**Product:** an automatic soft-serve ice cream vending kiosk, unattended, for shopping centres, stations and leisure parks.

**Why:** operators want to sell ice cream without counter staff. One attendant fills and washes the machine daily.

**What it must do**
- Take the order on our 32 inch portrait touchscreen (440 × 765 × 58 mm, VESA 200 × 400, M6).
- Serve in our paper cup: 80 mm rim, 56 mm foot, 70 mm high, 0.25 kg when full.
- Offer three sauces and three dry toppings.
- Hand over a cup within 40 s, also in a queue, at -5 to -8 °C.
- Hold at least 8 L of mix and 80 cups.
- Hand out between 650 and 1,100 mm above the floor.

**Safety**
- No customer's hand can reach the machinery.
- A closing hatch presses with at most 50 N.
- A customer may press on the waiting cup with 10 N.
- The locked door withstands a 200 N pull.

**Site**
- Indoors or under a roof, 5 to 35 °C; insects about.
- 230 V, at most 2,000 W.
- Goes through a goods lift door 1,100 mm wide and 2,200 mm high. Depth at most 1,100 mm with its cord.
- With its lit roof sign on: at most 1,300 mm wide and 2,700 mm high.
- At most 400 kg, moved by two people.

**Hygiene**
- The freezer and whatever feeds it open for washing from the front, without tools.
- Spilt and drained mix stays inside the kiosk.

**Business**
- 300 a year.
- Works cost at most €6,000.
- We have a general metalwork and assembly shop with machining, painting and electrical benches. Regular suppliers cast, mould, stamp, extrude, print, make circuit boards and sell refrigeration parts.

**Design reasoning**

## What 40 seconds and one hand demand

The cup is light: 0.25 kg is 2.5 N, and a hand adds 10 N. The heavy work is stirring a freezing mix and pushing it out. The third load case is the customer, whose arm comes in where a cup has just travelled.

At 300 a year, every €10,000 of tooling adds €33 to each kiosk of the first year. The cost aim therefore favours cut and bent sheet, machined plastic and bought drives over moulds.

## One cup, five stations

From left to right the cup's line has the hatch, toppings, sauces, freezer and cup dropper. They span 650 mm.

| Choice | Taken | Alternative, and why it loses |
|---|---|---|
| Moving the cup | Belt axis across, screw lift up | A turntable: units of 164, 206, 50, 230 and 152 mm, 802 in all, would ring a 255 mm circle and stand behind one another. It still needs the lift. A jointed arm costs more than two steppers |
| Feeding the cylinder | Gear pump, 1.5 bar relief | Gravity: 295 mm of mix gives 0.03 bar, and doesn't meter the air |
| Guarding the hatch | Shield on the carriage | A second inner door needs its own drive and locks |
| Outer skin | Painted steel | All stainless costs more, and the site is under a roof |

Refrigeration stands low, the cup space lies between 500 and 1,000 mm, and the freezer sits on a deck above it. Controls fill the upper rear. A welded frame of 30 × 30 × 2 tube carries it all.

## A valve that leaves no plug

The cylinder is 95 mm in bore and 300 long. Three acetal blades scrape it. A piston opens an 18 mm port in the clear head, and on its way down it sweeps the spout to 1.2 mm above the star. Only about 1 mL is left to thaw outside the valve, in that gap and in the star.

The deck's lip at 972 mm stops the holder from rising much above 955, so the spout reaches down instead. Its tip stands 44 mm inside the raised cup and 25 above the cup's floor. The cup sinks 70 mm as it fills.

## Drives against their loads

| Axis | Needs | Has |
|---|---|---|
| Across | 4 kg × 2.5 m/s² = 10 N, plus wipers | 100 N |
| Lift | 0.75 kg × 9.81 + 10 = 17 N | 100 N |
| Beater | depends on firmness; to be tested | 5.1 N m × 10 × 0.82 = 42 N m, 63 peak; less at full speed, under the limit on watts |
| Valve | 0.15 MPa × 485 mm² = 73 N, plus seals | 300 N |
| Mix pump | 0.15 MPa × 2,880 mm³ / 2π = 0.07 N m | 1 N m |
| Shutter | 0.37 kg × 9.81 = 3.6 N, plus guides | 25 N under its current limit; 0.3 N m / 8 mm = 38 N at the motor's rating |
| Dropper | 5 N of cups × 0.3 × 29 mm = 0.04 N m | 1 N m |
| Augers, sauce pumps | depends on the product; to be tested | 0.8 and 0.3 N m |

A full cup pressed on the front of its rim loads the lift's rail with 2.5 N × 140 mm + 10 N × 180 mm = 2.2 N m, little against the 36 N m or so that an MGN12H block carries at rest. The actuator's bracket sees 400 N × 67.5 mm / 350 mm³ = 77 MPa at its upright. The reducer stands on a cradle welded to deck and casing, which returns its torque to the cylinder.

## Keeping the hand out

Behind the hatch is a stainless chamber. The parked carriage closes its side gate and its back with one bent shield. The cup holder reaches through a 10 mm slot by an 8 mm neck. A spring brake of 2 N m on a 9.55 mm pulley radius holds the shield with 209 N. A safety relay stops the carriage whenever the shutter isn't down. Under the shutter's idler the drive's plate is bent forward to a lip, which ends 2 mm behind the shutter.

## Cut, bent and turned

| Pieces | Material | Process | What it asks of the shape |
|---|---|---|---|
| Skins, base deck, door, rims, sign | DC01 steel, 1 to 4 mm | laser, bend or roll, weld, powder coat | seams between bent halves |
| Frame | S235 tube | saw, drill, weld | square ends |
| Liner, freezer deck, tank, chamber, dosing stand | stainless 304 | laser, bend, weld | flat patterns, clinch nuts |
| Cylinder | stainless 304 | sawn tube, bore ground after welding | stock left in the bore |
| Beater and pump shafts, feed tube | stainless 304 | turn, then mill or drill | round stock |
| Nozzle, piston, bushes, pump body | acetal | turn or mill | no moulded draft |
| Freezer head | acrylic | mill | straight bores |
| Carrier plates; blocks | aluminium 6061 | laser; mill | flat plates, tapped holes |
| Cup cams, shutter clamp | PA12 | powder print | no tool for a scroll shape |
| Refrigerant lines | copper | bend, braze | one bend radius a line |

Bought units are the screen, casters, hinges, compressor, condenser, rails, motors, reducer, canisters, sauce pumps and gastronorm pans.

## Lines that move and lines that drip

A drag chain feeds the carriage, and the cup sensor's lead rolls in a loop beside it. Door cables cross in a slack loop near the hinge. Sauces run in silicone hose of 7 mm bore. The necks behind the beater and pump seals each have a drain, so a worn seal drips into the waste tub and not into the foam. The tub holds about 14 L, against 12 L in tank and cylinder.

## Building and washing it

Weld and coat the cabinet, door and sign. Fit controls and refrigeration. Weld and leak-test the freezer, foam it, and slide it in on its deck from the front. Braze the lines under the deck, then fit carrier, chamber, canisters and dropper. Bolt on the sign, hang the door, and close the rear covers last.

To wash, the attendant takes a knurled nut and pin from the valve, drives its rod up and undoes four hand nuts. Head and beater then come out forwards. A thumb screw frees the feed tube, and two more hand nuts the pump. Two thumb screws hold the nozzle, and the jets and screw-in valves are knurled to turn by hand.

## Verdict on the brief

- **40 s:** to be tested. Strokes over speeds give 5.2 s across, 7.8 s of lift outside the filling, 2 s for the cup, 6.4 s of valve (the first 93 mm of its opening run while the cup is fetched) and 2.5 s of shutter. With 7 s allowed for flow and dosing, that is 31 s.
- **-5 to -8 °C, in a queue, at 35 °C:** missed by estimate for a full plain cup, else to be tested. I estimate 21 s of freezing per 100 g, so cups with more than 190 g of ice cream would break the 40 s in a queue. A full plain one holds about 245 g and takes 51 s. Is 190 g enough in a queue? If not, the cooling must grow at least 245 / 190 = 1.3 times. At 900 × 1.3 = 1,170 W the compressor would cut the beater's limit below from 600 to 330 W, so the two are to be tested together.
- **8 L, 80 cups:** met, about 10 L to the brim and 100 cups.
- **Three sauces, three toppings; screen:** met for sauces and toppings, with three pumps and three canisters. The screen passes the pane's 444 × 769 mm cut-out, but the model seals that with a 15 mm flange which the brief's screen may lack. Does yours have it? If not, a frame must be added.
- **Hatch height:** met, 751 to 992 mm, within 650 to 1,100.
- **Hand guard:** met by layout for the carrier while it is parked and for the shutter's idler, with the finger probe to be tested at both. Behind the raised shutter 31.5 − 13 = 18.5 mm would be open to a fingertip, up to the belt's idler. The lip under the idler leaves 2 mm of that, and 5.5 mm in a notch for the contact edge's lead.
- **50 N:** 0.3 N m / 8 mm + 3.6 N = 41 N at rated torque. The current limit that must hold a stall is to be tested.
- **10 N on the cup:** met for strength: with a full cup pressed on the front of its rim, the holder's upright sees (2.5 N × 107.5 mm + 10 N × 147.5 mm) / 84 mm³ = 21 MPa beside its sensor hole, and even DC01 sheet yields only at about 140. The lift has no power while the hatch is open, so whether it holds still is to be tested.
- **200 N on the door:** to be tested. The keeper sits in slots and holds by friction; if it slips, it must be pinned once set.
- **2,000 W:** not shown. Without a limit in the inverter 900 + 750 + 60 + 350 + 24 = 2,084 W before motor losses, if everything runs full at once. The inverter is set to hold the beater's input to 600 W. With the 24 V supply taken at 88% that makes 900 + 600 + 60 + 350 / 0.88 + 24 = 1,982 W, too close to rest on ratings. The real draw is to be tested at 35 °C, and the limit lowered if it is over; so is whether 600 W stirs the firmest mix.
- **Lift door, depth:** met, 978 mm over hinges and lock, about 1,950 high without the sign, 960 deep with the cord's bend, against 1,100, 2,200 and 1,100.
- **With sign:** met, about 1,150 wide and 2,431 high, against 1,300 and 2,700.
- **400 kg:** met. The specification is 320 kg and I estimate about 344; the casters carry 480. Whether two people get it over a lift's sill is to be tested.
- **Washing without tools:** met for head, beater, pump, nozzle, jets and relief valve; socket and hexagon heads would need keys. The mix jet's knurled head is 4 mm high and hangs in the 7.5 mm under the pump. The check valve has a knurled body of 8 mm, which passes the pump's 10 mm bore; whether fingers free so thin a body after a day in the mix is to be tested.
- **Spills:** met by tray and tub if the tub is emptied daily. Its sensor must stop the sales below 14 − 12 = 2 L, so that a full tank and cylinder can still be drained; at three quarters full only 3.5 L of room would be left. It sits 12 mm above the tub's foot, which is about 1.1 L, and the height of its face adds 0.4 L at most. Whether it senses so low a level is to be tested.
- **Insects:** met by layout at the vents, open at the hatch. Floor and rear vents have mesh, and the side slots a filter mat. The mat stops short of the frame's posts, 131 to 746 mm behind the door's face, so the slots keep to 138 to 739; slots as far as 90 and 798 would leave 41 and 52 mm open. That costs 17% of their area, and the condenser's air is to be tested. With the hatch open, the shield's 10 mm slot and the 4 mm gaps round its edges lead insects to the cup space; both need brushes.
- **€6,000:** not costed. Painted skins, no moulds and bought drives serve it, but a priced parts list must show it.

A trade-off I accept: the controls open only from the rear, so the kiosk is rolled out for electrical work. Still open: the axes count steps without encoders, and the home switch sees a carriage up to 69 mm short of its park, so a second one must prove the shield shut before the hatch opens. The lift has no brake and relies on screw friction and motor detent; if it sinks under test, it needs one. Only control logic keeps a raised cup from striking the nozzle sideways; a switch must stop the belt drive there.

The model that follows doesn't have the larger cooling that a full plain cup needs in a queue. That holds up the series, but not a prototype for the tests. Its R404A is barred from new self-contained freezers in the EU, so a sale there needs another refrigerant and compressor. No kiosk serves the public before the finger probe has been tried at chamber and shutter.

design.py (build123d, millimetres) builds the pieces and their assembly, and ends with product, the parts list, where each made piece names the folder of its shop programs. Part 1 of 8:

FILE: design.py
"""Soft-serve vending kiosk: cabinet, door, roof sign, freezer, X-Z cup carrier, dosing units and controls."""

from functools import cache
from math import acos, atan2, cos, degrees, dist, hypot, radians, sin, tan

from build123d import *


UP, DOWN, FRONT, BACK, LEFT, RIGHT = (0, 0, 1), (0, 0, -1), (0, -1, 0), (0, 1, 0), (-1, 0, 0), (1, 0, 0)
CUT = Mode.SUBTRACT
CLEAR = {3: 3.4, 4: 4.5, 5: 5.5, 6: 6.6, 8: 9, 12: 13.5}  # ISO 273 clearance holes
PITCH = {3: 0.5, 4: 0.7, 5: 0.8, 6: 1, 8: 1.25, 12: 1.75}  # ISO 261 coarse threads
CLINCH = {4: (5.4, 7.9, 2), 5: (6.4, 8.7, 2), 6: (8.7, 11, 4)}  # self-clinching nuts: hole, body, height
STANDOFF = {3: 4.2, 4: 7.1}  # holes of self-clinching standoffs
LUG = 0.8  # thickness of a ring terminal
LARGE_WASHER, STAY_WASHER = (18, 1.6, 6.4), (17, 3, 6.4)  # ISO 7093 and DIN 7349 for M6: diameter, thickness, bore


def grid(us, vs):
    return [(u, v) for u in us for v in vs]


def pair(half, middle=0):
    return (middle - half, middle + half)


def row(count, pitch, middle=0):
    return [middle + (k - (count - 1) / 2) * pitch for k in range(count)]


def polar(radius, angle, middle=(0, 0)):
    return (middle[0] + radius * cos(radians(angle)), middle[1] + radius * sin(radians(angle)))


def ring(count, radius, first=0, middle=(0, 0)):
    return [polar(radius, first + 360 * k / count, middle) for k in range(count)]


def on_x(x, points):
    return [(x, y, z) for y, z in points]


def on_y(y, points):
    return [(x, y, z) for x, z in points]


def on_z(z, points):
    return [(x, y, z) for x, y in points]


def shifted(points, by):
    return [tuple(a + b for a, b in zip(point, by)) for point in points]


# Cabinet. The large panels share the kiosk's origin: on the floor, under the middle of the door's face.
WIDTH, DEPTH, BOTTOM, TOP, CORNER = 960, 810, 85, 1950, 140
HALF, MID_Z = WIDTH / 2, (TOP + BOTTOM) / 2
THIN, SKIN, PANEL, PLATE, HEAVY, BASE = 1, 1.5, 2, 2.5, 3, 4  # sheet gauges
DOOR_THICK, DOOR_GAP, GASKET = 50, 3, 4.5  # the shut door squeezes its gasket by a third
CAB_Y = DOOR_THICK + DOOR_GAP
SEAM_X, SEAM_GAP = 250, 0.2  # butt seams, ground flush
RIM_WIDTH = 25
INLET_Z, INLETS = 378, [((138, 228), 16), ((298, 522), 20), ((527, 690), 9), ((695, 739), 16)]  # span and height of the side slots, which end 7 within the filter mat
REAR_Y = DEPTH - 5
COVER_SIZE, COVER_ZS, COVER_LAP, COVER_EARTH = (920, 750), (605, 1440), 25, (330, -250)  # over the refrigeration bay, and over the drives and controls
COVER_HOLES = [p for p in grid(row(3, COVER_SIZE[0] / 2 - 12), row(3, COVER_SIZE[1] / 2 - 12)) if p != (0, 0)]
COVER_SCREWS = [p for z in COVER_ZS for p in shifted(COVER_HOLES, (0, z))]
VENT, MESH, MESH_LAP = (110, 8), 0.5, 7  # slots that a finger can't pass, screened against insects
FLOOR_VENTS, WALL_VENTS = grid(row(3, 140), row(16, 22, 430)), grid(row(4, 140), row(4, 18, TOP - 80))
CORD_AT, CORD_HOLE = (378, 190), 20

# Frame of square tube
TUBE, TUBE_WALL, TUBE_RADIUS = 30, 2, 3
RIVET_NUT = 7, 11.5  # thin-head blind rivet nut M5: hole, length
POST_X = HALF - SKIN - TUBE / 2
FRONT_POST_Y, PANEL_RAIL_Y, MID_RAIL_Y, REAR_POST_Y = 110, 270, 346.5, 767
POST_FOOT, POST_TOP = BOTTOM + CORNER, TOP - CORNER
BASE_RAIL_Z, SHELF_RAIL_Z, CARRIER_RAIL_Z, DECK_RAIL_Z, CONTROL_RAIL_Z, TOP_RAIL_Z = POST_FOOT + TUBE / 2, 443.5, 660, 983, 1400, POST_TOP - TUBE / 2
CROSS_LENGTH, SIDE_LENGTH = 2 * POST_X - TUBE, REAR_POST_Y - FRONT_POST_Y - TUBE
FACE_HOLES, TOP_HOLES = (-400, -140, 140, 400), (-430, 430)
INNER_HALF = 445  # of what goes in between the posts
BASE_Z = BASE_RAIL_Z + TUBE / 2 + BASE

# Casters, foot, hinges and lock
CASTER_X, CASTER_PLATE, CASTER_HOLE, CASTER_TRAIL, WHEEL_D, WHEEL_WIDTH = 295, 64, 23, 15, 62, 22
CASTERS = grid(pair(CASTER_X), (FRONT_POST_Y, REAR_POST_Y))
CASTER_SCREWS = [p for x, y in CASTERS for p in grid(pair(CASTER_HOLE, x), pair(CASTER_HOLE, y))]
PAD = 6
LEG_FOOT = BOTTOM + SKIN + PAD
FOOT_Y, FOOT_D = 76, 60
HINGE_ZS, HINGE_HEIGHT, HINGE_LEAF, HINGE_THICK, HINGE_OUT, HINGE_HOLE = (362, 816, 1300, 1712), 64, 29, 6, 7, 17
HINGE_X, HINGE_Y, DOOR_SWING = -HALF - HINGE_OUT, DOOR_THICK + DOOR_GAP / 2, 110
CABINET_HINGE_HOLES, DOOR_HINGE_HOLES = ([(HINGE_Y + way * HINGE_HOLE, z) for at in HINGE_ZS for z in pair(HINGE_HOLE, at)] for way in (1, -1))
STAY_X, STAY_YS, STAY_PIN, STAY_THREAD = -200, (36, 150), 8, 12  # its pivot on the door and its pin on the base
STAY_SEAT = BASE_Z + STAY_WASHER[1]  # each shoulder is tightened on a heavy washer that spans the clinch nut's hole
STAY_Z = STAY_SEAT + 0.2
STAY_OPEN = polar(hypot(STAY_X - HINGE_X, STAY_YS[0] - HINGE_Y), degrees(atan2(STAY_YS[0] - HINGE_Y, STAY_X - HINGE_X)) - DOOR_SWING, (HINGE_X, HINGE_Y))
STAY_REACH = dist(STAY_OPEN, (STAY_X, STAY_YS[1]))
LOCK_Y, LOCK_Z, LOCK_D, LOCK_FLATS, LOCK_REACH = 76, 1080, 19, 16, 48
KEEPER_Y, KEEPER_Z, KEEPER_SCREW_Y, KEEPER_SCREW_HALF = 45, LOCK_Z + 10, 22, 35
KEEPER_SCREWS = grid([KEEPER_SCREW_Y], pair(KEEPER_SCREW_HALF, KEEPER_Z))
DOOR_SWITCH_AT, DOOR_SWITCH_D, DOOR_SWITCH_LENGTH, MAGNET_LENGTH = (-200, TOP - 16), 12, 45, 25  # flush in the two rims

# Window
BEZEL_WIDTH, BEZEL_HEIGHT, BEZEL_DEPTH, BEZEL_RIM = 660, 1330, 70, 35
WINDOW_X, WINDOW_Z = HALF - BEZEL_WIDTH / 2, TOP - BEZEL_HEIGHT / 2
REVEAL_INSET = SKIN + RIM_WIDTH  # from the bezel's outline to the back of the reveal
REVEAL_HALF = BEZEL_WIDTH / 2 - REVEAL_INSET - SKIN
PANE, TAPE = 5, 1.5
PANE_Y = -BEZEL_DEPTH + SKIN + TAPE
LED_Y, LED_WIDTH, LED_DEPTH = -28, 20, 12
SCREEN_X, SCREEN_Z, SCREEN_SIZE, SCREEN_GLASS, SCREEN_DEPTH = 120, 1385, (440, 765), (410, 730), 58
SCREEN_LAP = 5  # of the glass behind its frame
SCREEN_FLANGE, SCREEN_FLANGE_Y = 15, PANE_Y + PANE + TAPE  # it backs the pane all round the cut-out
SCREEN_BACK = -BEZEL_DEPTH + SCREEN_DEPTH
VESA = (200, 400)  # VESA MIS-F 200 x 400, M6
BAR_ZS = pair(VESA[1] / 2, SCREEN_Z)
BAR_SCREW_Y, BAR_SCREW_HALF = 12, 16
CLIP_XS, CLIP_ZS, CLIP_SCREW_Y = pair(100, WINDOW_X), row(5, 240, WINDOW_Z), PANE_Y + PANE + 12
REVEAL_ZS = pair(BEZEL_HEIGHT / 2 - REVEAL_INSET - SKIN, WINDOW_Z)
REVEAL_SCREWS = grid([CLIP_SCREW_Y], CLIP_ZS) + [(BAR_SCREW_Y, z) for at in BAR_ZS for z in pair(BAR_SCREW_HALF, at)]
COMPUTER_SIZE, COMPUTER_HOLE, COMPUTER_STAND, EAR = (130, 110, 32), 72, 25, 3
COMPUTER_Y = SCREEN_BACK + COMPUTER_STAND

# Hatch, and its shutter behind the door's face
HATCH_X, HATCH_SILL, HATCH_HEIGHT, HATCH_WIDE, HATCH_NARROW, HATCH_RADIUS = -313, 751, 241, 147, 116, 10
SHUTTER_Y, SHUTTER_WIDTH, SHUTTER_FOOT, SHUTTER_HEIGHT, SHUTTER_TRAVEL = 8, 180, 744, 316, 245
GUIDE_X, GUIDE_SIZE, GUIDE_Z, GROOVE = 82, (26, 27, 620), 1030, (8.5, 5.6, SHUTTER_HEIGHT + SHUTTER_TRAVEL + 3.4)
GUIDE_STUD_X, GUIDE_STUD_ZS, BEAM_Y, BEAM_Z = 100, (745, 1012, 1315), 22, 790
GUIDE_Y, THICK_WASHER = SKIN + HEAVY, 1.6
GROOVE_AT = (SHUTTER_Y - GUIDE_Y + PANE / 2, SHUTTER_FOOT + (SHUTTER_HEIGHT + SHUTTER_TRAVEL) / 2 - GUIDE_Z)
SHUTTER_PLATE_Y = GUIDE_Y + GUIDE_SIZE[1]
SHUTTER_IDLER_Z, SHUTTER_MOTOR_Z, SHUTTER_CLAMP_Z, SHUTTER_BELT_Y = 1015, 1325, 1045, 18
IDLER_LIP, EDGE_LEAD_X = (SHUTTER_Y + PANE + 2 - SHUTTER_PLATE_Y, SHUTTER_IDLER_Z - 20), -70  # the lip's tip on the shutter plate, and the contact edge's lead that passes it
GT2_D, GT2_BACK, GT2_WIDTH, GT2_PITCH = 15.4, 0.8, 6, 2  # GT2, 25 teeth
CLAMP_HOLES, FLAG_X, CLAMP_BACK = (-16, 20), 30, SHUTTER_BELT_Y + GT2_WIDTH + 1  # the limit switches sense a screw head on the clamp
BOLT_D, BOLT_STROKE, BOLT_NOSE = 8, 8, 16  # a spring bolt over the shut shutter, which a solenoid draws back
BOLT_AT, BOLT_REACH = (58, SHUTTER_FOOT + SHUTTER_HEIGHT + BOLT_D / 2 + 1), SHUTTER_PLATE_Y + PLATE - SHUTTER_Y + 1
PILE, PILE_ZS = (7, SHUTTER_Y - SKIN + 0.3), (SHUTTER_FOOT, HATCH_SILL + HATCH_HEIGHT + 2)  # strips that brush the shutter below and above the hatch

# Roof sign
SIGN_WIDTH, SIGN_FOOT, SIGN_TOP, SIGN_CORNER, SIGN_Y = 940, 1978, 2220, 45, -15
SIGN_HEIGHT, SIGN_Z = SIGN_TOP - SIGN_FOOT, (SIGN_TOP + SIGN_FOOT) / 2
SIGN_WINDOW, SIGN_WINDOW_X, SIGN_WINDOW_RADIUS = (450, 188), 210, 22
LIGHT_LINES, LIGHT_LINE = [(413, 2166), (324, 2141), (280, 2128), (236, 2115), (186, 2102)], 7
SIGN_TABS, SIGN_TAB_RISE = pair(350), 14
SIGN_SCREWS = grid(SIGN_TABS, pair(SIGN_HEIGHT / 2 - THIN - SIGN_TAB_RISE, SIGN_Z))
PLINTH_WIDTH, PLINTH_YS, PLINTH_PAD = 750, (20, 790), 2
PLINTH_BOLTS, SIGN_CABLE_AT, GROMMET_HOLE = grid(pair(300), (200, 560)), (60, 690), 22
AERIAL_AT, AERIAL_SIZE, AERIAL_STUD = (SIGN_CABLE_AT[0], 750), (48, 15), (12, 12)  # the modem's, a puck at the back of the light box's top
CREST_X, CREST_Z, CREST_BOARD, CREST_RELIEF = -280, 2200, 25, 10
CREST_SCREWS, BAR_SCREWS = [(-135, -42), (-45, -42), (58, -8)], [(-135, -148), (30, -80), (225, -55)]
# Outlines of the crest's raised pieces; four numbers are an arc through the first point to the second
CREST = {
    "left curl": [(-374, -42), (-340, -20, -311, -42), (-316, -76, -347, -93), (-366, -85, -370, -60), (-359, -62), (-343, -67, -332, -51), (-344, -39, -366, -50)],
    "left drop": [(-300, -99), (-269, -114), (-300, -168), (-331, -154)],
    "hook": [(-301, -71), (-273, -51, -248, -48), (-226, -120), (-247, -126), (-262, -70), (-277, -70, -289, -81)],
    "stem": [(-272, 27), (-253, 41), (-172, -94), (-194, -110)],
    "dot": [(-195, 26), (-171, 22), (-183, -17), (-207, -13)],
    "crescent": [(-178, -50), (-163, -33), (-134, -32, -118, -4), (-86, -8), (-124, -55, -178, -50)],
    "wave": [(-264, 164), (-180, 157, -118, 131), (-122, 100, -135, 67), (-91, 45), (-102, 16), (-147, 37, -176, 62), (-172, 83, -164, 104), (-216, 112, -279, 107)],
    "tower": [(-102, 174), (-61, 180), (-59, 164), (-10, 178), (-14, 210), (28, 220), (30, 192), (40, 195), (47, 166), (38, 162), (46, 69), (67, 70), (71, 37), (59, 32), (84, -14), (59, -31), (17, 11), (-4, 6), (-4, -20), (-40, -70), (-73, -56), (-49, -12), (-66, -14), (-70, 20), (-62, 23), (-77, 88, -110, 142), (-98, 151)],
    "flame": [(59, 168), (89, 189), (112, 158, 109, 111), (122, 99), (105, 76), (78, 100, 83, 140)],
    "right drop": [(105, 55), (122, 57), (118, 0), (95, 22, 105, 55)],
    "trees": [(155, 181), (174, 183), (177, 159), (190, 160), (192, 140), (177, 136), (179, 113), (199, 84), (218, 111), (219, 138), (205, 136), (205, 157), (219, 159), (215, 199), (237, 202), (242, 160), (264, 163), (266, 142), (242, 139), (242, 100), (291, 75, 353, 86), (331, 53), (282, 47, 238, 64), (239, 25), (221, 23), (219, 58), (199, 45), (193, 69), (180, 67), (180, 14), (163, 12), (160, 76), (139, 59), (130, 75), (156, 110), (155, 131), (136, 129), (134, 150), (156, 154)],
    "right curl": [(294, 156), (330, 171, 359, 143), (344, 108, 304, 104), (295, 120, 299, 139), (308, 129), (326, 126, 334, 143), (321, 152, 301, 146)],
    "long bar": [(-249, -158), (250, 6), (248, -6), (-262, -230)],
    "short bar": [(89, -98), (349, 10), (318, -50), (98, -107)],
}
CREST_EDGE = [
    (-300, -46), (-340, -10, -384, -43), (-380, -82, -345, -103), (-318, -102), (-343, -158), (-296, -180), (-268, -134), (-213, -128), (-160, -99), (-172, -64),
    (-120, -65, -78, -30), (-85, -61), (-37, -79), (6, -23), (14, -6), (57, -43), (94, -20), (127, -12), (133, 42), (150, 46), (153, 1), (190, 5), (212, 12), (249, 16),
    (249, 48), (292, 37, 337, 45), (368, 92), (358, 106), (362, 165, 300, 172), (283, 166), (250, 172), (246, 213), (204, 208), (205, 171), (186, 170), (183, 194),
    (146, 190), (145, 164), (126, 159), (110, 183, 89, 201), (58, 182), (48, 205), (39, 206), (36, 231), (-25, 218), (-21, 184), (-50, 179), (-53, 191), (-113, 183),
    (-109, 156), (-122, 146), (-190, 170, -272, 174), (-291, 97), (-235, 103, -182, 97), (-186, 76, -185, 58), (-172, 35), (-202, 37), (-215, 6), (-250, 54), (-284, 30),
    (-248, -36), (-274, -39, -300, -46)]
CREST_GAPS = [[(-158, 28, 8), (-124, 10, 8), (-138, -22, 8), (-174, -20, 8)], [(-104, 122, 6), (-72, 48, 6), (-122, 72, 6)], [(252, 131, 8), (286, 133, 8), (294, 86, 8), (252, 102, 8)]]
BARS_EDGE = [(-256, -153), (257, 14), (258, -10), (268, -14), (365, 26), (325, -58), (94, -117), (72, -97), (-274, -245)]
TOWER_WINDOWS = [[(-38, 121), (-7, 128), (-3, 97), (-34, 90)], [(-31, 77), (-1, 84), (4, 50), (-25, 43)]]

# Stations along the cup's line
LINE_Y, TOPPING_X, SAUCE_X, FREEZER_X, DROPPER_X = 140, -100, 35, 150, 337
CUP_RIM, CUP_TOP, CUP_FOOT, CUP_HEIGHT, CUP_BEAD, CUP_PITCH, CUP_COUNT = 80, 74, 56, 70, 3, 7, 100
TRAY_AT, TRAY_SIZE, TUB_Y, TUB_SIZE = (90, 158), (530, 162, 40), 222, (354, 325, 150)  # EN 631 GN 2/4, and GN 2/3, which holds all the mix of tank and barrel
TUB_STOP_Y, TUB_SENSOR_AT = TUB_Y + TUB_SIZE[1] / 2 - 12, (FREEZER_X, BASE_Z + 12)
SHELF_SCREWS, SHELF_RISE = grid(TOP_HOLES, [FRONT_POST_Y]), TRAY_SIZE[2]  # the tray passes over the shelf's rail
LINER_Y, SHELF_Z, DECK_Z, DECK_Y = MID_RAIL_Y - TUBE / 2 - SKIN, SHELF_RAIL_Z + TUBE / 2 + SHELF_RISE + SKIN, DECK_RAIL_Z + TUBE / 2 + PANEL, 210
LIP_Y, LIP_RISE, LEDGE_TOP, CHEEK_TOP, CHAIN_AT = 62, 15, SHELF_Z + 8, DECK_Z - 30, (100, SHELF_Z + 16)
DECK_SCREWS = [(TOP_HOLES[1], MID_RAIL_Y), *grid(TOP_HOLES, [REAR_POST_Y]), (TOP_HOLES[0], MID_RAIL_Y)]

# Cup carrier
X_TRAVEL, Z_DOWN, Z_UP = DROPPER_X - HATCH_X, 70, 160  # at the top the nozzle stands in the cup, 25 above its floor
FILL_SINKS = (50, 70)  # the cup sinks as it fills: so far with the valve open, and once it has shut
X_MIDDLE, X_RAIL_Z, X_BELT_Z, X_BELT_Y, PULLEY_X = HATCH_X + X_TRAVEL / 2, 700, 750, 301, 412.5
CARRIER_PLATE, X_PLATE_ZS = 8, (645, 805)
X_PLATE_Y = LINER_Y - CARRIER_PLATE
X_RAIL = dict(length=730, width=15, height=15, pitch=60, count=12, screw=4, sink=5.3, block=(61.4, 34, 28), lift=4.3, holes=13, thread=5)  # HGR15 with HGH15CA
Z_RAIL = dict(length=315, width=12, height=8, pitch=25, count=12, screw=3, sink=4.5, block=(45.4, 27, 13), lift=3, holes=10, thread=3.5)  # MGN12 with MGN12H
X_RAIL_HOLES = [(x, X_RAIL_Z) for x in row(X_RAIL["count"], X_RAIL["pitch"], X_MIDDLE)]
X_BUFFERS = [(x, X_RAIL_Z) for x in pair(X_RAIL["length"] / 2 + 10, X_MIDDLE)]
NEMA23 = dict(side=57, length=76, pilot=38.1, holes=23.57, screw=5, thread=8, rotor=38)  # NEMA 23
NEMA17 = dict(side=42, length=48, pilot=22, holes=15.5, screw=3, thread=4.5, rotor=26)  # NEMA 17
X_MOTOR_HOLES = grid(pair(NEMA23["holes"], PULLEY_X), pair(NEMA23["holes"], X_BELT_Z))
HTD_D, HTD_BACK, HTD_WIDTH, HTD_PITCH = 18.3, 1.2, 15, 3  # HTD 3M, 20 teeth
SENSOR_GAP, X_HOME_AT, DRIP_COVER_HOLES = 1, (HATCH_X + 45, 728), grid(row(3, 340), [X_PLATE_ZS[1] - 8])
Z_PLATE_Y = X_PLATE_Y - X_RAIL["block"][2] - CARRIER_PLATE
Z_PLATE_XS, Z_RAIL_Z, SLIDE_Z = (-24, 60), 797, 745
Z_RAIL_HOLES = [(0, z) for z in row(Z_RAIL["count"], Z_RAIL["pitch"], Z_RAIL_Z)]
SCREW_X, SCREW_Y, SCREW_LEAD = 36, Z_PLATE_Y - 25, 4
BRACKET, BRACKET_DEPTH, BRACKET_HOLES, Z_HOME_X, Z_STOP_X = 12, 70, (-12, SCREW_X + 8), -6, 8
BRACKET_BORE = NEMA17["pilot"] + 0.05  # for the motor's pilot, or a 608 bearing with retaining compound
BRACKET_ZS = pair((Z_RAIL["length"] + BRACKET) / 2 + 1, Z_RAIL_Z)
BRACKET_SCREWS = grid(BRACKET_HOLES, BRACKET_ZS)
SLIDE_Y, SLIDE_SIZE, NUT_CIRCLE = Z_PLATE_Y - Z_RAIL["block"][2], (68, 24, 30), 8
SEAT_SIZE, SEAT_HOLE = (44, 23, 10), 14
SEAT_STEP = X_BELT_Y - Z_PLATE_Y - CARRIER_PLATE - 0.3
SEAT_TEETH, TOOTH_GAP = row(13, HTD_PITCH), (2, 1.3)  # width and depth
BELT_CAP_HOLES = grid(pair(6), [SEAT_STEP / 2])
SEAT_Z = X_BELT_Z + HTD_D / 2 - SEAT_SIZE[2] / 2
RING_Z, RING_D, CUP_SENSOR_Z = 795, 92, 774
HOLDER_Y, SLIDE_FOOT = SLIDE_Y - SLIDE_SIZE[1], SLIDE_Z - Z_DOWN - SLIDE_SIZE[2] / 2
BRAKE_SIZE = (50, 38)
CHAIN_D, CHAIN_BEND, CHAIN_END, CHAIN_HOLE = 18, 48, (36, 20), 8  # the drag chain, and its end brackets
CHAIN_X, CHAIN_Y, CHAIN_ZS = 16, 308, pair(CHAIN_BEND, SHELF_Z + CHAIN_D / 2 + CHAIN_BEND)
CHAIN_NUTS, CHAIN_ARM_HOLES = grid(pair(CHAIN_HOLE, X_MIDDLE + CHAIN_X), [CHAIN_Y]), grid(pair(12, CHAIN_X), [634])
CHAIN_ARM_Z = CHAIN_ZS[1] + CHAIN_D / 2
SENSOR_LOOP_X, SENSOR_LOOP_Z, SENSOR_LOOP_WIDTH = HATCH_X - 70, 560, 30  # the cup sensor's lead hangs beside the carriage in a loop, which rolls with the lift

# Delivery chamber behind the hatch. A shield on the carriage is its back wall, and shuts the cup's gate in its right wall
CHAMBER_XS, CHAMBER_YS, CHAMBER_FLOOR, CHAMBER_LIP, CHAMBER_NOSE = pair(GUIDE_X, HATCH_X), (36, DECK_Y), 672, 686, 6
CHAMBER_LEG, CHAMBER_FOOT, CHAMBER_HOLES = (130, 205), (-412, 170), grid(pair(60, HATCH_X), [DECK_Z - 17])
SHIELD_Y, SHIELD_ZS, SHIELD_GAP = 78, (690, 925), 4
SHIELD_BACK, SHIELD_HOLES = Z_PLATE_Y - BRACKET_DEPTH, grid(BRACKET_HOLES, BRACKET_ZS)
SHIELD_LEFT, SHIELD_TOP, SHIELD_SLOT = -60, BRACKET_ZS[1] + 8, 10  # it laps the chamber's left band and runs just under the deck's lip; the slot is too narrow for a finger
HOLDER_NECK, HOLDER_RIB = (SHIELD_SLOT - 2, 10), 12  # width and length where the holder passes the slot, and the depth of the rib under it

# Freezer. Its pieces share an origin on the cylinder's axis, in the plane of the door's face
FREEZER_Z = 1090
BARREL_D, BARREL_WALL, BARREL_Y, BARREL_LENGTH = 100, 2.5, 200, 300
BARREL_END, BORE = BARREL_Y + BARREL_LENGTH, BARREL_D - 2 * BARREL_WALL
SLEEVE_D, SLEEVE_WALL = 114.3, 2  # rolled from sheet, and drawn tight on the spiral before its seam is welded
JACKET_YS, JACKET_RING = (BARREL_Y + 30, BARREL_END - 50), HEAVY  # the jacket stops short of both ends, so that flange and mix inlet get no colder than the product
SPIRAL_WIRE, SPIRAL_Y = 5, JACKET_YS[0] + 20
SPIRAL = (BARREL_D + SPIRAL_WIRE) / 2 + 0.05, 30, 6, SPIRAL_WIRE  # radius, pitch, turns, wire
FLANGE, FLANGE_SIDE, STUD_HALF = 10, 150, 55
GUTTER_SIZE, GUTTER_FALL = (165, 30, 10), 2  # under the flange; it falls to the left, in degrees
END_WALL, END_WALL_D, NECK_D, NECK_WALL, SHAFT_D = 10, 108, 40, 2, 25
REAR_BUSH, BUSH_TAIL = (46, 7), (30, 20)  # diameter and length of its seat, and of the whole
BUSH_PLAY, BUSH_SEAL, BUSH_GROOVE, BUSH_PIN, BUSH_PIN_X = 0.3, (42, 2), (42.8, 2.7), (3, 6), 18  # acetal shrinks 0.1 on the shaft and 0.15 in its seat when cold
NECK_END, DRAIN_Y, DRAIN_D, DRAIN_LENGTH = 614, 607, 6, 97  # the necks of beater and pump end alike, each with a drain
CASING_HALF, CASING_BACK, CASING_TOP, CASING_FOOT = 115, 595, 295, DECK_Z - FREEZER_Z
TANK_SIZE, TANK_Y, TANK_RADIUS = (190, 320, 170), 250, 18
CASING_SEAM = DECK_Y + 30  # the right side is welded on: so deep a U would meet the ram of the brake
TANK_END, TANK_FLOOR = TANK_Y + TANK_SIZE[1], CASING_TOP - TANK_SIZE[2]
PIPE_D, PIPE_WALL, PIPE_BEND, SUCTION_D = 8, 1, 24, 12
COIL_X, COIL_ZS, STUB_Y = (TANK_SIZE[0] + PIPE_D) / 2, row(3, 2 * PIPE_BEND, 218), 612
LID_GAP, LID_LAP, LID_PLAY = 20, 12, 1.5  # the lid is a box welded shut all round; the still air in it insulates
LID_Z, LID_XS, LID_YS = CASING_TOP + SKIN, pair(CASING_HALF + LID_PLAY), (DECK_Y - LID_PLAY, CASING_BACK + PLATE + LID_PLAY)
LID_ZS, LID_HANDLE_Y = (LID_Z - LID_LAP, LID_Z + THIN + LID_GAP), TANK_Y + 60
JACKET_REACH, JACKET_PORTS = 98, [(45, JACKET_YS[0] + 10), (135, JACKET_YS[1] - 10)]
DISTRIBUTOR_Y, ELBOW_AT, FOAM_HOLE = 546, (575, TANK_FLOOR - 10), (-45, 100)  # both feeds end inside the casing, and are foamed in
INLET_AT, INLET_D, INLET_SOCKET = (24, 30), 14, (24, 17)
INLET_SEAL = (9.2, 18, 7)  # a soft cup, in which the feed tube may stand 0.6 off centre; the socket is welded in with that tube as its gauge
INLET_GROOVE, INLET_LIP = (17.8, 7.2), (14, 2.5)  # the cup is folded into a closed groove, whose lip holds it down against the feed pressure
LID_HANDLE = [(-50, 0, 0), (-50, 0, 32), (50, 0, 32), (50, 0, 0)], 12, 6  # corners, bend radius, rod
PROBE_AT, TANK_PROBE_AT, WELL_D, WELL_BORE, TANK_PROBE = (24, -27), (-62, 150), 12, 6.2, 50
HEAD_SIDE, HEAD_TOP, HEAD_PLATE, HEAD_BOSS, HEAD_DEPTH = 140, 95, 28, 50, 85  # both seals of the open piston stay in its bore
HEAD_STUDS, HEAD_SEAL = grid(pair(STUD_HALF), pair(STUD_HALF)), (105, 3)
HEAD_DOWELS, HEAD_DOWEL, DOWEL_LEAD_IN = grid(pair(62), [0]), (6, 20), 7.4  # they put the head back within 0.1 each time
HEAD_SWITCH_AT, HEAD_SWITCH_GAP, HEAD_MAGNET, SWITCH_TAB_Z = (-30, BARREL_Y - HEAD_PLATE / 2), 3, (12, 12), HEAD_TOP + 25  # the interlock: a coded switch over a magnet potted in the head
PISTON_BORE, PORT_Z, PORT_D, VALVE_TRAVEL, LEAD_IN = 25, -36, 18, 110, 27
NOZZLE_TIP, NOZZLE_D, NOZZLE_FLANGE, NOZZLE_HOLES, STAR = -142.5, 29, 6, ring(2, 25, 45), 3
PISTON_ZS, PISTON_RINGS, PIN_Z = (NOZZLE_TIP + STAR + 1.2, 120), pair(16, PORT_Z), 110  # shut, the piston has swept the spout to 1.2 above its star
ROD_EYE, ROD_TIP, EYE_SOCKET = (12, 6, 30), PIN_Z + 14, (15, 18)  # DIN 444 M5: eye, width, length. It is screwed in or out to set that gap, and floats along the pin
NOZZLE_SEAL, NOZZLE_SEAT, NOZZLE_SPIGOT = (26, 2.5), (31, 4), 2
RING_ROOT, RING_GROOVE, BUSH_SIZE = 20.9, 3.4, (25, 18)
ACTUATOR_Z, ACTUATOR_HOLES, ACTUATOR_SHIFT = PISTON_ZS[1] + VALVE_TRAVEL + 10, grid(pair(30), (LINE_Y - 12, LINE_Y + 32)), 1.5  # it shifts either way along y, to line up with the piston
ROD_CIRCLE, ROD_D, CENTRE_ROD, ROD_SOCKET = 35, 8, 20, 10
ROD_ANGLES = (90, 210, 330)
ROD_SEATS = [polar(ROD_CIRCLE, angle) for angle in ROD_ANGLES]
PUSHER_Y, SPIDER_Y, SPIDER = 216, 486, 6
BLADE_Y, SHAFT_Y = PUSHER_Y + PANEL + SPIDER + 0.3, SPIDER_Y + SPIDER
HELIX = ROD_CIRCLE - ROD_D - 0.1, 63, 4, ROD_D  # radius, pitch, turns, rod
BLADE_LENGTH, SADDLE, SADDLE_WRAP = SPIDER_Y - BLADE_Y - 0.3, ROD_D / 2 + 0.1, 236
BLADE_LIP, BLADE_EDGE, BLADE_CLIPS, BLADE_CLIP = polar(SADDLE, SADDLE_WRAP / 2), (9.6, 16.2), pair(80, BLADE_LENGTH / 2), 10
BLADE_GAPS = list(zip((0, *(z + BLADE_CLIP / 2 for z in BLADE_CLIPS)), (*(z - BLADE_CLIP / 2 for z in BLADE_CLIPS), BLADE_LENGTH)))
BLADE_BACK = [(-3, -4.4), (-3, -5.4), (3.5, -5.4), (7, -4), (8.6, 0), (BLADE_EDGE[0], 9), BLADE_EDGE, (4.5, 5.4), (-3, 5.4), (-3, 4.4)]
KEY_Y, KEY_PIN, KEY_HOLE = BLADE_Y + 25, (3, 12), 5
REDUCER_Y, REDUCER_FOOT, WORM_OFFSET, SQUARE, SQUARE_LENGTH, SHAFT_END = 685, 60, 50, 18, 40, 675
REDUCER_HOLES, CRADLE, CRADLE_BEND, SHIM = grid(pair(40), pair(58, REDUCER_Y)), 5, 6.5, 2
PUMP_Z, PUMP_SIDE, PUMP_BODY, PUMP_COVER, PUMP_SEAT, PUMP_STUD = 180, 92, 24, 6, 6, 37
PUMP_MODULE, PUMP_TEETH, PUMP_GEAR = 1.5, 17, 12
PUMP_HALF = PUMP_MODULE * PUMP_TEETH / 2
PUMP_BORE, PUMP_POCKET, PUMP_BACKLASH = PUMP_MODULE * (PUMP_TEETH + 2) + 0.2, PUMP_GEAR + 0.1, 0.15
PUMP_PIN, PUMP_HEX, PUMP_FLATS, PUMP_SLOT = 8, 8, PUMP_GEAR - 0.4, (2 * INLET_AT[0] + 8, 8)
PUMP_Y = TANK_END - PUMP_SEAT - PUMP_BODY
PUMP_STUDS, FEED_Y, FEED_RINGS = [(-PUMP_STUD, 25), (PUMP_STUD, -25)], PUMP_Y + 10, (-20, 20)
FEED_BORE, FEED_CATCH, FEED_ZS = 5, 34, (-70, PUMP_SIDE / 2 + 12)
FEED_SOCKETS, FEED_ROOTS, FEED_STEP, DRILL_POINT = (10, 12, 13.5), (7.5, 9.5), 8, 118  # below the outlet, above it, and at the screw
SUCTION_BORE, AIR_BORE, AIR_TOP = 5, 3, CASING_TOP - PUMP_Z - PUMP_SIDE / 2 - 6
MIX_JET, AIR_JET = 2.4, 0.3  # the mix is throttled, so that the pump draws about half as much air with it
JET_HEAD = 12, 4  # knurled; under the pump it leaves 3.5 to the tank's floor
PUMP_DRIVE, PUMP_NECK, PUMP_SEAL = (0, PUMP_Z + PUMP_HALF), 25, (64, 2)
DRAIN_FEET = [z - d / 2 + NECK_WALL - DRAIN_LENGTH for z, d in ((0, NECK_D), (PUMP_DRIVE[1], PUMP_NECK))]
PILLAR, PUMP_PILLAR, PUMP_PILLARS = 40, 60, [(x, PUMP_Z + PUMP_HALF) for x in pair(32)]
PUMP_MOTOR_Y = CASING_BACK + PLATE + PUMP_PILLAR + HEAVY
COUPLING, COUPLING_Y, COUPLING_SCREWS, SHAFT_FLAT = (25, 30), NECK_END + 10, (6, 24), 12
GEARMOTOR_CIRCLE, GEARMOTOR_PILOT = 14, 22
ACCUMULATOR_AT, ACCUMULATOR_ZS, SUCTION_TOP = (FREEZER_X + COIL_X, 640), (-40, 128), DECK_Z - 120
LAGGING, LAGGING_JOINT = 13, DECK_Z - 30  # closed-cell rubber on all that is cold outside the casing
LAGGING_BORE = SUCTION_D + 2.5  # over the brazing sockets

# Toppings and sauces
STAND_XS, STAND_DEPTH, STAND_Z = (-420, 25), 210, 1100
TOPPING_XS, PUMP_XS = row(3, 70, TOPPING_X), row(3, 68, -314)
AUGER_Z, CANISTER_YS, CANISTER_TAB_X, CANISTER_TAB_Y, AUGER_MOTOR_Y = STAND_Z + 24, (240, 364), 23, 230, 392
CANISTER_SCREWS = [(x + CANISTER_TAB_X, CANISTER_TAB_Y) for x in TOPPING_XS]
SAUCE_PUMP_Z, SAUCE_PUMP_HOLES, BOTTLE_Y, BOTTLE_SIZE = 1048, ring(2, 34, 45), 315, (64, 150, 220)
SAUCE_PUMP_SCREWS = [p for x in PUMP_XS for p in shifted(SAUCE_PUMP_HOLES, (x, SAUCE_PUMP_Z))]
FUNNEL_TOP, FUNNEL_TIP, FUNNEL_WIDE, FUNNEL_NARROW = 1096, 995, 180, 20
CHUTE_SIZE, CHUTE_TOP = (30, 60, 60), FUNNEL_TIP - 3  # a straight spout turns the grains downward
FUNNEL_DEPTH = CHUTE_SIZE[1] - SKIN
FUNNEL_Y, FUNNEL_HOLES = DECK_Y - PILLAR, [(x, 1060) for x in pair(100, TOPPING_X)]
SPOUTS, SPOUT_Z, SPOUT_HOLES = ring(3, 11, -30, (SAUCE_X, LINE_Y)), DECK_Z + 10, [(x, DECK_Z - 17) for x in pair(16, SAUCE_X)]
SPOUT_D, SPOUT_LENGTH, SPOUT_TIP = 8, 45, 985
SAUCE_HOSE = 10  # silicone, 7 inside: it passes thick sauce, and grips the spouts and the pumps' ports
LAMP_AT, LAMP_LENGTH = (225, DECK_Z - 17), 240  # behind the nozzle and the cups, out of the hatch's sight
LAMP_HOLES = [(x, LAMP_AT[1]) for x in pair(LAMP_LENGTH / 2 + 10, LAMP_AT[0])]

# Cup dropper. Its pieces share an origin on the cup's axis, on top of its base
DROPPER_Z = DECK_Z + BASE
DROP_MODULE, RING_TEETH, CAM_TEETH, RING_GEAR, GEAR_Z = 1.25, 88, 18, 16, 23.5
CAM_CIRCLE, CAM_RADIUS, LEDGE_Z = DROP_MODULE * (RING_TEETH + CAM_TEETH) / 2, 29, 7
BLADE_Z, DROP_BACKLASH = LEDGE_Z + CUP_PITCH - 0.5, 0.25
CAM_ANGLES, DROPPER_PILLARS, DROPPER_SIDE = (45, 135, 225, 315), ring(4, 68), 152
CAM_SEATS = [polar(CAM_CIRCLE, angle) for angle in CAM_ANGLES]
DROPPER_MOTOR_HOLES = ring(2, GEARMOTOR_CIRCLE, 135, CAM_SEATS[0])
DROPPER_SCREWS, INDEX_FLAG = [(-40, 100), (60, 100)], 20  # a screw head under the fourth cam marks its rest
INDEX_AT = polar(CAM_CIRCLE + INDEX_FLAG, CAM_ANGLES[3])
MAGAZINE_D, MAGAZINE_WALL, MAGAZINE_ZS, COLLAR, COLLAR_GAP = 90, 3, (PILLAR + HEAVY, 743), 8, 30
MAGAZINE_SEAT, MAGAZINE_PLAY, GEAR_SLEEVE_Z, LOW_CUP_Z, FINGER_Z = MAGAZINE_D + 0.4, 1.2, 20, 100, 130

# Refrigeration bay
COMPRESSOR_AT, COMPRESSOR_HOLES = (320, 560), grid(pair(100), pair(75))
CONDENSER_AT, CONDENSER_SIZE, CONDENSER_HOLES = (-180, 700), (400, 70, 360), grid(pair(215), pair(45))
FAN_Z, FAN_D, FAN_HOLES, SHROUD = 185, 300, ring(4, 175, 45), 60
COVER_VENTS = grid(row(3, 126, CONDENSER_AT[0]), row(18, 18, BASE_Z + CONDENSER_SIZE[2] / 2 - COVER_ZS[0]))
LIQUID_X, LIQUID_Z, DISCHARGE_Z = 85, BASE_Z + 40, BASE_Z + 330
DISCHARGE_AT, SUCTION_AT = (COMPRESSOR_AT[0] - 35, COMPRESSOR_AT[1] + 20), (COMPRESSOR_AT[0] + 40, COMPRESSOR_AT[1] - 20)
COMPRESSOR_TOP, DRIER_Y, VALVE_Y, HOT_GAS_X = BASE_Z + 250, 630, 490, 110
CONDENSER_PORT = (CONDENSER_AT[0] + CONDENSER_SIZE[0] / 2 + 15, CONDENSER_AT[1])
# Copper lines: corners, bend radius, diameter, wall
DISCHARGE_PIPE = [(*DISCHARGE_AT, COMPRESSOR_TOP), (*DISCHARGE_AT, DISCHARGE_Z), (HOT_GAS_X + 30, DISCHARGE_AT[1], DISCHARGE_Z)], PIPE_BEND, PIPE_D, PIPE_WALL
CONDENSER_PIPE = on_z(DISCHARGE_Z, [(HOT_GAS_X, DISCHARGE_AT[1] + 30), (HOT_GAS_X, CONDENSER_AT[1]), CONDENSER_PORT]), PIPE_BEND, PIPE_D, PIPE_WALL
LIQUID_PIPE = on_z(LIQUID_Z, [(LIQUID_X, DRIER_Y), (LIQUID_X, CONDENSER_AT[1]), CONDENSER_PORT]), PIPE_BEND, PIPE_D, PIPE_WALL
SUCTION_PIPE = [(*SUCTION_AT, COMPRESSOR_TOP), (*SUCTION_AT, COMPRESSOR_TOP + 170), (*ACCUMULATOR_AT, COMPRESSOR_TOP + 250), (*ACCUMULATOR_AT, SUCTION_TOP)], 3 * SUCTION_D, SUCTION_D, PIPE_WALL
CHARGING_AT, CHARGING_D = (COMPRESSOR_AT[0] - 10, COMPRESSOR_AT[1] - 40), 6
# Soft copper lines up to the freezer: the two capillaries, which are the expansion devices, and the hot gas.
# Each ends in a tail that is brazed to the freezer before it is foamed; line and tail meet in a coupler, well under the deck
JACKET_FEED, TANK_FEED = shifted([*on_y(DISTRIBUTOR_Y, [polar(JACKET_REACH, JACKET_PORTS[1][0])]), (-COIL_X, *ELBOW_AT)], (FREEZER_X, 0, FREEZER_Z))
FITTING, FITTING_SOCKET, FITTING_PORT, LINE_BEND, COUPLER = 16, 5, 4, 10, 12
RISER_XS, RISER_Y, FEED_PORTS = (TANK_FEED[0], TANK_FEED[0] + 5, TANK_FEED[0] + 10.5), DISTRIBUTOR_Y + FITTING_PORT, (3, -2.5)
COUPLER_ATS, TAIL_GROMMET = [(x, RISER_Y, DECK_Z - drop) for x, drop in zip(RISER_XS, (100, 120, 140))], (RISER_XS[1] + 1, RISER_Y)
VALVE_OUTLETS, VALVE_REACH = [(x, LIQUID_Z - 10) for x in pair(17, LIQUID_X)], 26
TANK_START, JACKET_START = ([(x, VALVE_Y - VALVE_REACH + FITTING_SOCKET, z), (x, VALVE_Y - 50, z), (x, VALVE_Y - 50, top)] for (x, z), top in zip(VALVE_OUTLETS, (800, 820)))
ELBOW_RUN = on_z(TANK_FEED[2] - FITTING_PORT, [(RISER_XS[0], RISER_Y), (RISER_XS[0], TANK_FEED[1] - FITTING / 2 + FITTING_SOCKET)])
JACKET_END, HOT_GAS_END = (on_z(JACKET_FEED[2] + port, [(x, RISER_Y), (JACKET_FEED[0] - FITTING / 2 + FITTING_SOCKET, RISER_Y)]) for x, port in zip(RISER_XS[1:], FEED_PORTS))
TANK_CAPILLARY = [*TANK_START, (RISER_XS[0], RISER_Y, TANK_START[-1][2]), COUPLER_ATS[0]], LINE_BEND, 2, 0.7
JACKET_CAPILLARY = [*JACKET_START, (RISER_XS[1], RISER_Y, JACKET_START[-1][2]), COUPLER_ATS[1]], LINE_BEND, 2.5, 0.7
HOT_GAS_PIPE = on_z(DISCHARGE_Z, [(HOT_GAS_X - VALVE_REACH + FITTING_SOCKET, DISCHARGE_AT[1]), (RISER_XS[2], DISCHARGE_AT[1]), (RISER_XS[2], RISER_Y)]) + COUPLER_ATS[2:], LINE_BEND, 4, 0.5
TAILS = {name: ([line[0][-1], *end], *line[1:]) for name, line, end in (("tank", TANK_CAPILLARY, ELBOW_RUN), ("jacket", JACKET_CAPILLARY, JACKET_END), ("hot gas", HOT_GAS_PIPE, HOT_GAS_END))}
MAINS_AT, MAINS_HOLES = (CORD_AT[0], 175), [(x, 0) for x in pair(58)]
FRAME_EARTHS, DECK_EARTH = [(430, 270), (COVER_EARTH[0], 742)], (290, 730)
BASE_NUTS = [*shifted(COMPRESSOR_HOLES, COMPRESSOR_AT), *shifted(CONDENSER_HOLES, CONDENSER_AT), (STAY_X, STAY_YS[1])]

# Control plate: bent to a box that turns its back on the food space and opens behind the upper rear cover
CONTROL_Y, CONTROL_ZS, CONTROL_FOOT, LANE_Y = 663.5, (1420, 1775), REAR_POST_Y - TUBE / 2, 712
DIN_AT, DIN_LENGTH = (-210, 1690), 450  # EN 60715 TH35

CONTACTOR_X, SAFETY_X, PLC_X, MODEM_X, TERMINALS_X = -400, -364, -240, -112, -43
SUPPLY_AT, SUPPLY_HOLES = (-270, 1510), grid(pair(75), pair(25))
DRIVER_ATS, DRIVER_HOLE = [(-65, 1510), (85, 1510)], 56
INVERTER_AT, INVERTER_HOLES = (390, 1640), [(-26, 66), (26, -66)]
BOARD_AT, BOARD_SIZE, BOARD, BOARD_STANDOFF = (150, 1690), (220, 110), 1.6, 12 - SKIN
BOARD_HOLES = grid(row(3, BOARD_SIZE[0] / 2 - 5), pair(BOARD_SIZE[1] / 2 - 5))
DUCT_Z, DUCT_XS, DUCT_LENGTH, EARTH_AT = 1595, (-200, 180), 340, (290, 1480)
DRIVER_SCREWS = [(x, z) for at, z in DRIVER_ATS for x in pair(DRIVER_HOLE, at)]
DIN_SCREWS = [(x, DIN_AT[1]) for x in pair(DIN_LENGTH / 2 - 8, DIN_AT[0])]
DUCT_SCREWS = [(x, DUCT_Z) for at in DUCT_XS for x in pair(DUCT_LENGTH / 2 - 20, at)]
INVERTER_SCREWS = [(INVERTER_AT[0] - u, INVERTER_AT[1] + v) for u, v in INVERTER_HOLES]
CONTROL_NUTS = DRIVER_SCREWS + DIN_SCREWS + DUCT_SCREWS + INVERTER_SCREWS
BOARD_PLUGS = {"supply": (-85, -36), "dosing": (-38, -36), "dropper": (8, -36), "door": (45, -36), "sign": (80, -36), "PLC": (0, 38)}
BOX_SIZE, BOX_HOLE, DOOR_BOX_Z, DOOR_EARTH = (110, 60, 28), 62, 1420, (-95, 1455)  # junction boxes
DOSING_BOX, DROPPER_BOX, BAY_BOX = (-280, 540), (360, 480), (250, 410)
LOOP_X, CLIP_RISE = -370, 16  # where the door's cables leave the frame
CARRIAGE_BOX, CARRIAGE_BOX_AT, CARRIAGE_BOX_HOLE = (50, 28, 18), (18, 658), 32
DECK_GROMMETS = {"mains": (360, LANE_Y), "bay": (CONTACTOR_X, LANE_Y), "x home": (-330, LANE_Y), "chain": (-240, 681), "x motor": (425, 681), "pump drain": (57, 616)}
LOWER_GROMMETS = {**{name: DECK_GROMMETS[name] for name in ("mains", "bay", "x home")}, "chain": (-43, 681), "x motor": (107, 681), "dropper": (142, LANE_Y), "dosing": (188, LANE_Y),
                  "sensors": (255, LANE_Y), "earth": (EARTH_AT[0], 700), "lamp": (325, 690), "beater": (400, 732), "head": (SAFETY_X, LANE_Y)}
UPPER_GROMMETS = grid((SAFETY_X, -320, -280, -60, 70, 105, MODEM_X + 8), [LANE_Y])
PANEL_AT, PANEL_SIZE, STOP_X, KEY_SWITCH_Z = (-300, 1680), (200, 146), -160, 1625  # the 7 inch service panel
PANEL_Y, PANEL_HOLES = PANEL_RAIL_Y - TUBE / 2 - SKIN, grid(pair(80), pair(55))


def front(y=0):
    """A sketch plane for x and z."""
    return Plane.XZ.offset(-y)


def side(x=0):
    """A sketch plane for y and z."""
    return Plane.YZ.offset(x)


def level(z=0):
    """A sketch plane for x and y."""
    return Plane.XY.offset(z)


def facing(way, points, across=None):
    """A place at each point, with its z along way and its x along across."""
    return [Location(Plane(point, across or (BACK if way[0] else RIGHT), way)) for point in points]


def outline(plane, points):
    """A closed sketch through corners (u, v), rounded corners (u, v, radius) and arcs (through u, v, to u, v)."""
    with BuildSketch() as shape:
        with BuildLine():
            runs = [[points[0][:2]]]
            for point in [*points[1:], points[0]]:
                if len(point) == 4:
                    ThreePointArc(runs[-1][-1], point[:2], point[2:])
                    runs.append([point[2:]])
                elif point[:2] != runs[-1][-1]:
                    runs[-1].append(point[:2])
            for run in runs:
                if len(run) > 1:
                    Polyline(*run)
        make_face()
        for u, v, radius in (point for point in points if len(point) == 3):
            fillet(shape.vertices().sort_by_distance((u, v, 0))[0], radius)
    return plane * shape.sketch


def oblong(plane, us, vs, radius=0):
    """A rectangle that spans us and vs."""
    corners = [(us[0], vs[0]), (us[1], vs[0]), (us[1], vs[1]), (us[0], vs[1])]
    return outline(plane, [(*corner, radius) if radius else corner for corner in corners])


def strip(plane, points, thick, radius=None):
    """The section of bent sheet: one face runs through the points, and the metal lies to their left."""
    inner, corners = radius or thick, [Vector(point) for point in points]
    lefts = [Vector(a.Y - b.Y, b.X - a.X).normalized() for a, b in zip(corners, corners[1:])]
    near, far = [], []
    for corner, a, b in zip(corners, [lefts[0], *lefts], [*lefts, lefts[-1]]):
        across, turn = corner + (a + b) * (thick / (1 + a.dot(b))), a.cross(b).Z
        radii = ((), ()) if abs(turn) < 1e-6 else ((inner + thick,), (inner,)) if turn > 0 else ((inner,), (inner + thick,))
        near.append((corner.X, corner.Y, *radii[0]))
        far.append((across.X, across.Y, *radii[1]))
    return outline(plane, near + far[::-1])


def hoop(plane, us, vs, radius, thick):
    """A strip rolled round a rounded rectangle, with its seam at the bottom."""
    seam = pair(SEAM_GAP / 2, sum(us) / 2)
    return strip(plane, [(seam[1], vs[0]), (us[1], vs[0]), (us[1], vs[1]), (us[0], vs[1]), (us[0], vs[0]), (seam[0], vs[0])], thick, radius - thick)


def slots(plane, points, length, width):
    with BuildSketch() as shape:
        with Locations(*points):
            SlotOverall(length, width)
    return plane * shape.sketch


def gear(plane, module, teeth, backlash):
    """Involute teeth of 20 degrees, the first of them centred on the x axis."""
    pitch = module * teeth / 2
    base, root, tip = pitch * cos(radians(20)), pitch - 1.25 * module, pitch + module
    roll = lambda radius: degrees(tan(acos(base / radius)) - acos(base / radius))
    half = lambda radius: 90 / teeth - degrees(backlash / pitch) / 2 + roll(pitch) - roll(max(radius, base))
    at = lambda radius, way: polar(radius, way * half(radius))
    low, sunk = max(base, root), root - module / 2
    tooth = outline(Plane.XY, [at(sunk, -1), at(low, -1), at(pitch, -1) + at(tip, -1), at(tip, 1), at(pitch, 1) + at(low, 1), at(sunk, 1)])
    with BuildSketch() as shape:
        Circle(root)
        with PolarLocations(0, teeth):
            add(tooth)
    return plane * shape.sketch


def holes(points, way, d, depth):
    """Holes that start at the points, on a face that looks along way."""
    with Locations(*facing(way, points)):
        Cylinder(d / 2, depth, align=(Align.CENTER, Align.CENTER, Align.MAX), mode=CUT)


def bosses(points, way, d, height):
    """Round bosses that stand on the points along way."""
    with Locations(*facing(way, points)):
        Cylinder(d / 2, height, align=(Align.CENTER, Align.CENTER, Align.MIN))


def block(xs, ys, zs, mode=Mode.ADD):
    with Locations((sum(xs) / 2, sum(ys) / 2, sum(zs) / 2)):
        Box(abs(xs[1] - xs[0]), abs(ys[1] - ys[0]), abs(zs[1] - zs[0]), mode=mode)


def turned(points, mode=Mode.ADD):
    """Revolves corners given as (diameter, z) about z."""
    revolve(outline(Plane.XZ, [(d / 2, *rest) for d, *rest in points]), Axis.Z, mode=mode)


def hexagon_corners(flats):
    return ring(6, flats / 2 / cos(radians(30)))


def hexagon(plane, flats):
    return outline(plane, hexagon_corners(flats))


def tubing(points, bend, d, wall=0, mode=Mode.ADD):
    """Tube or rod along the points, bent at one radius."""
    with BuildLine() as path:
        FilletPolyline(*points, radius=bend)
    with BuildSketch(Plane(points[0], z_dir=Vector(points[1]) - Vector(points[0]))) as section:
        Circle(d / 2)
        if wall:
            Circle(d / 2 - wall, mode=CUT)
    sweep(section.sketch, Wire(path.edges()), mode=mode)


def coil(radius, pitch, turns, wire):
    """Round wire wound right-handed about z, from the x axis upward."""
    path = Wire([Edge.make_helix(pitch, pitch / 2, radius).rotate(Axis.Z, 180 * k).translate((0, 0, pitch * k / 2)) for k in range(round(2 * turns))])
    with BuildSketch(Plane((radius, 0, 0), z_dir=BACK)) as section:
        Circle(wire / 2)
    sweep(section.sketch, path, is_frenet=True)


def ears(at, hole=BOX_HOLE):
    return [(u, at[1]) for u in pair(hole, at[0])]


def cabinet_outline(y, inset=0):
    return oblong(front(y), pair(HALF - inset), (BOTTOM + inset, TOP - inset), CORNER - inset)


def window_span(inset):
    return pair(BEZEL_WIDTH / 2 - inset, WINDOW_X), pair(BEZEL_HEIGHT / 2 - inset, WINDOW_Z), CORNER - inset


def window_outline(y, inset=0):
    return oblong(front(y), *window_span(inset))


def sign_outline(y, inset=0):
    return oblong(front(y), pair(SIGN_WIDTH / 2 - inset), (SIGN_FOOT + inset, SIGN_TOP - inset), SIGN_CORNER - inset)


def sign_window(y, more=0):
    return oblong(front(y), pair(SIGN_WINDOW[0] / 2 + more, SIGN_WINDOW_X), pair(SIGN_WINDOW[1] / 2 + more, SIGN_Z), SIGN_WINDOW_RADIUS + more)


# Standard parts


@cache
def make_cap_screw(d, length):
    """ISO 4762"""
    head, key = {3: (5.5, 2.5), 4: (7, 3), 5: (8.5, 4), 6: (10, 5), 8: (13, 6)}[d]
    with BuildPart() as screw:
        turned([(0, -length), (d - 0.8, -length), (d, 0.4 - length), (d, 0), (head, 0), (head, 0.9 * d), (head - 0.2 * d, d), (0, d)])
        extrude(hexagon(level(d), key), 0.55 * d, dir=DOWN, mode=CUT)
    return screw.part


@cache
def make_button_screw(d, length):
    """ISO 7380"""
    head, height, key = {3: (5.7, 1.65, 2), 4: (7.6, 2.2, 2.5), 5: (9.5, 2.75, 3), 6: (10.5, 3.3, 4)}[d]
    with BuildPart() as screw:
        turned([(0, -length), (d - 0.8, -length), (d, 0.4 - length), (d, 0), (head, 0), (head, 0.3 * height), (key + 1, height), (0, height)])
        extrude(hexagon(level(height), key), 0.6 * height, dir=DOWN, mode=CUT)
    return screw.part
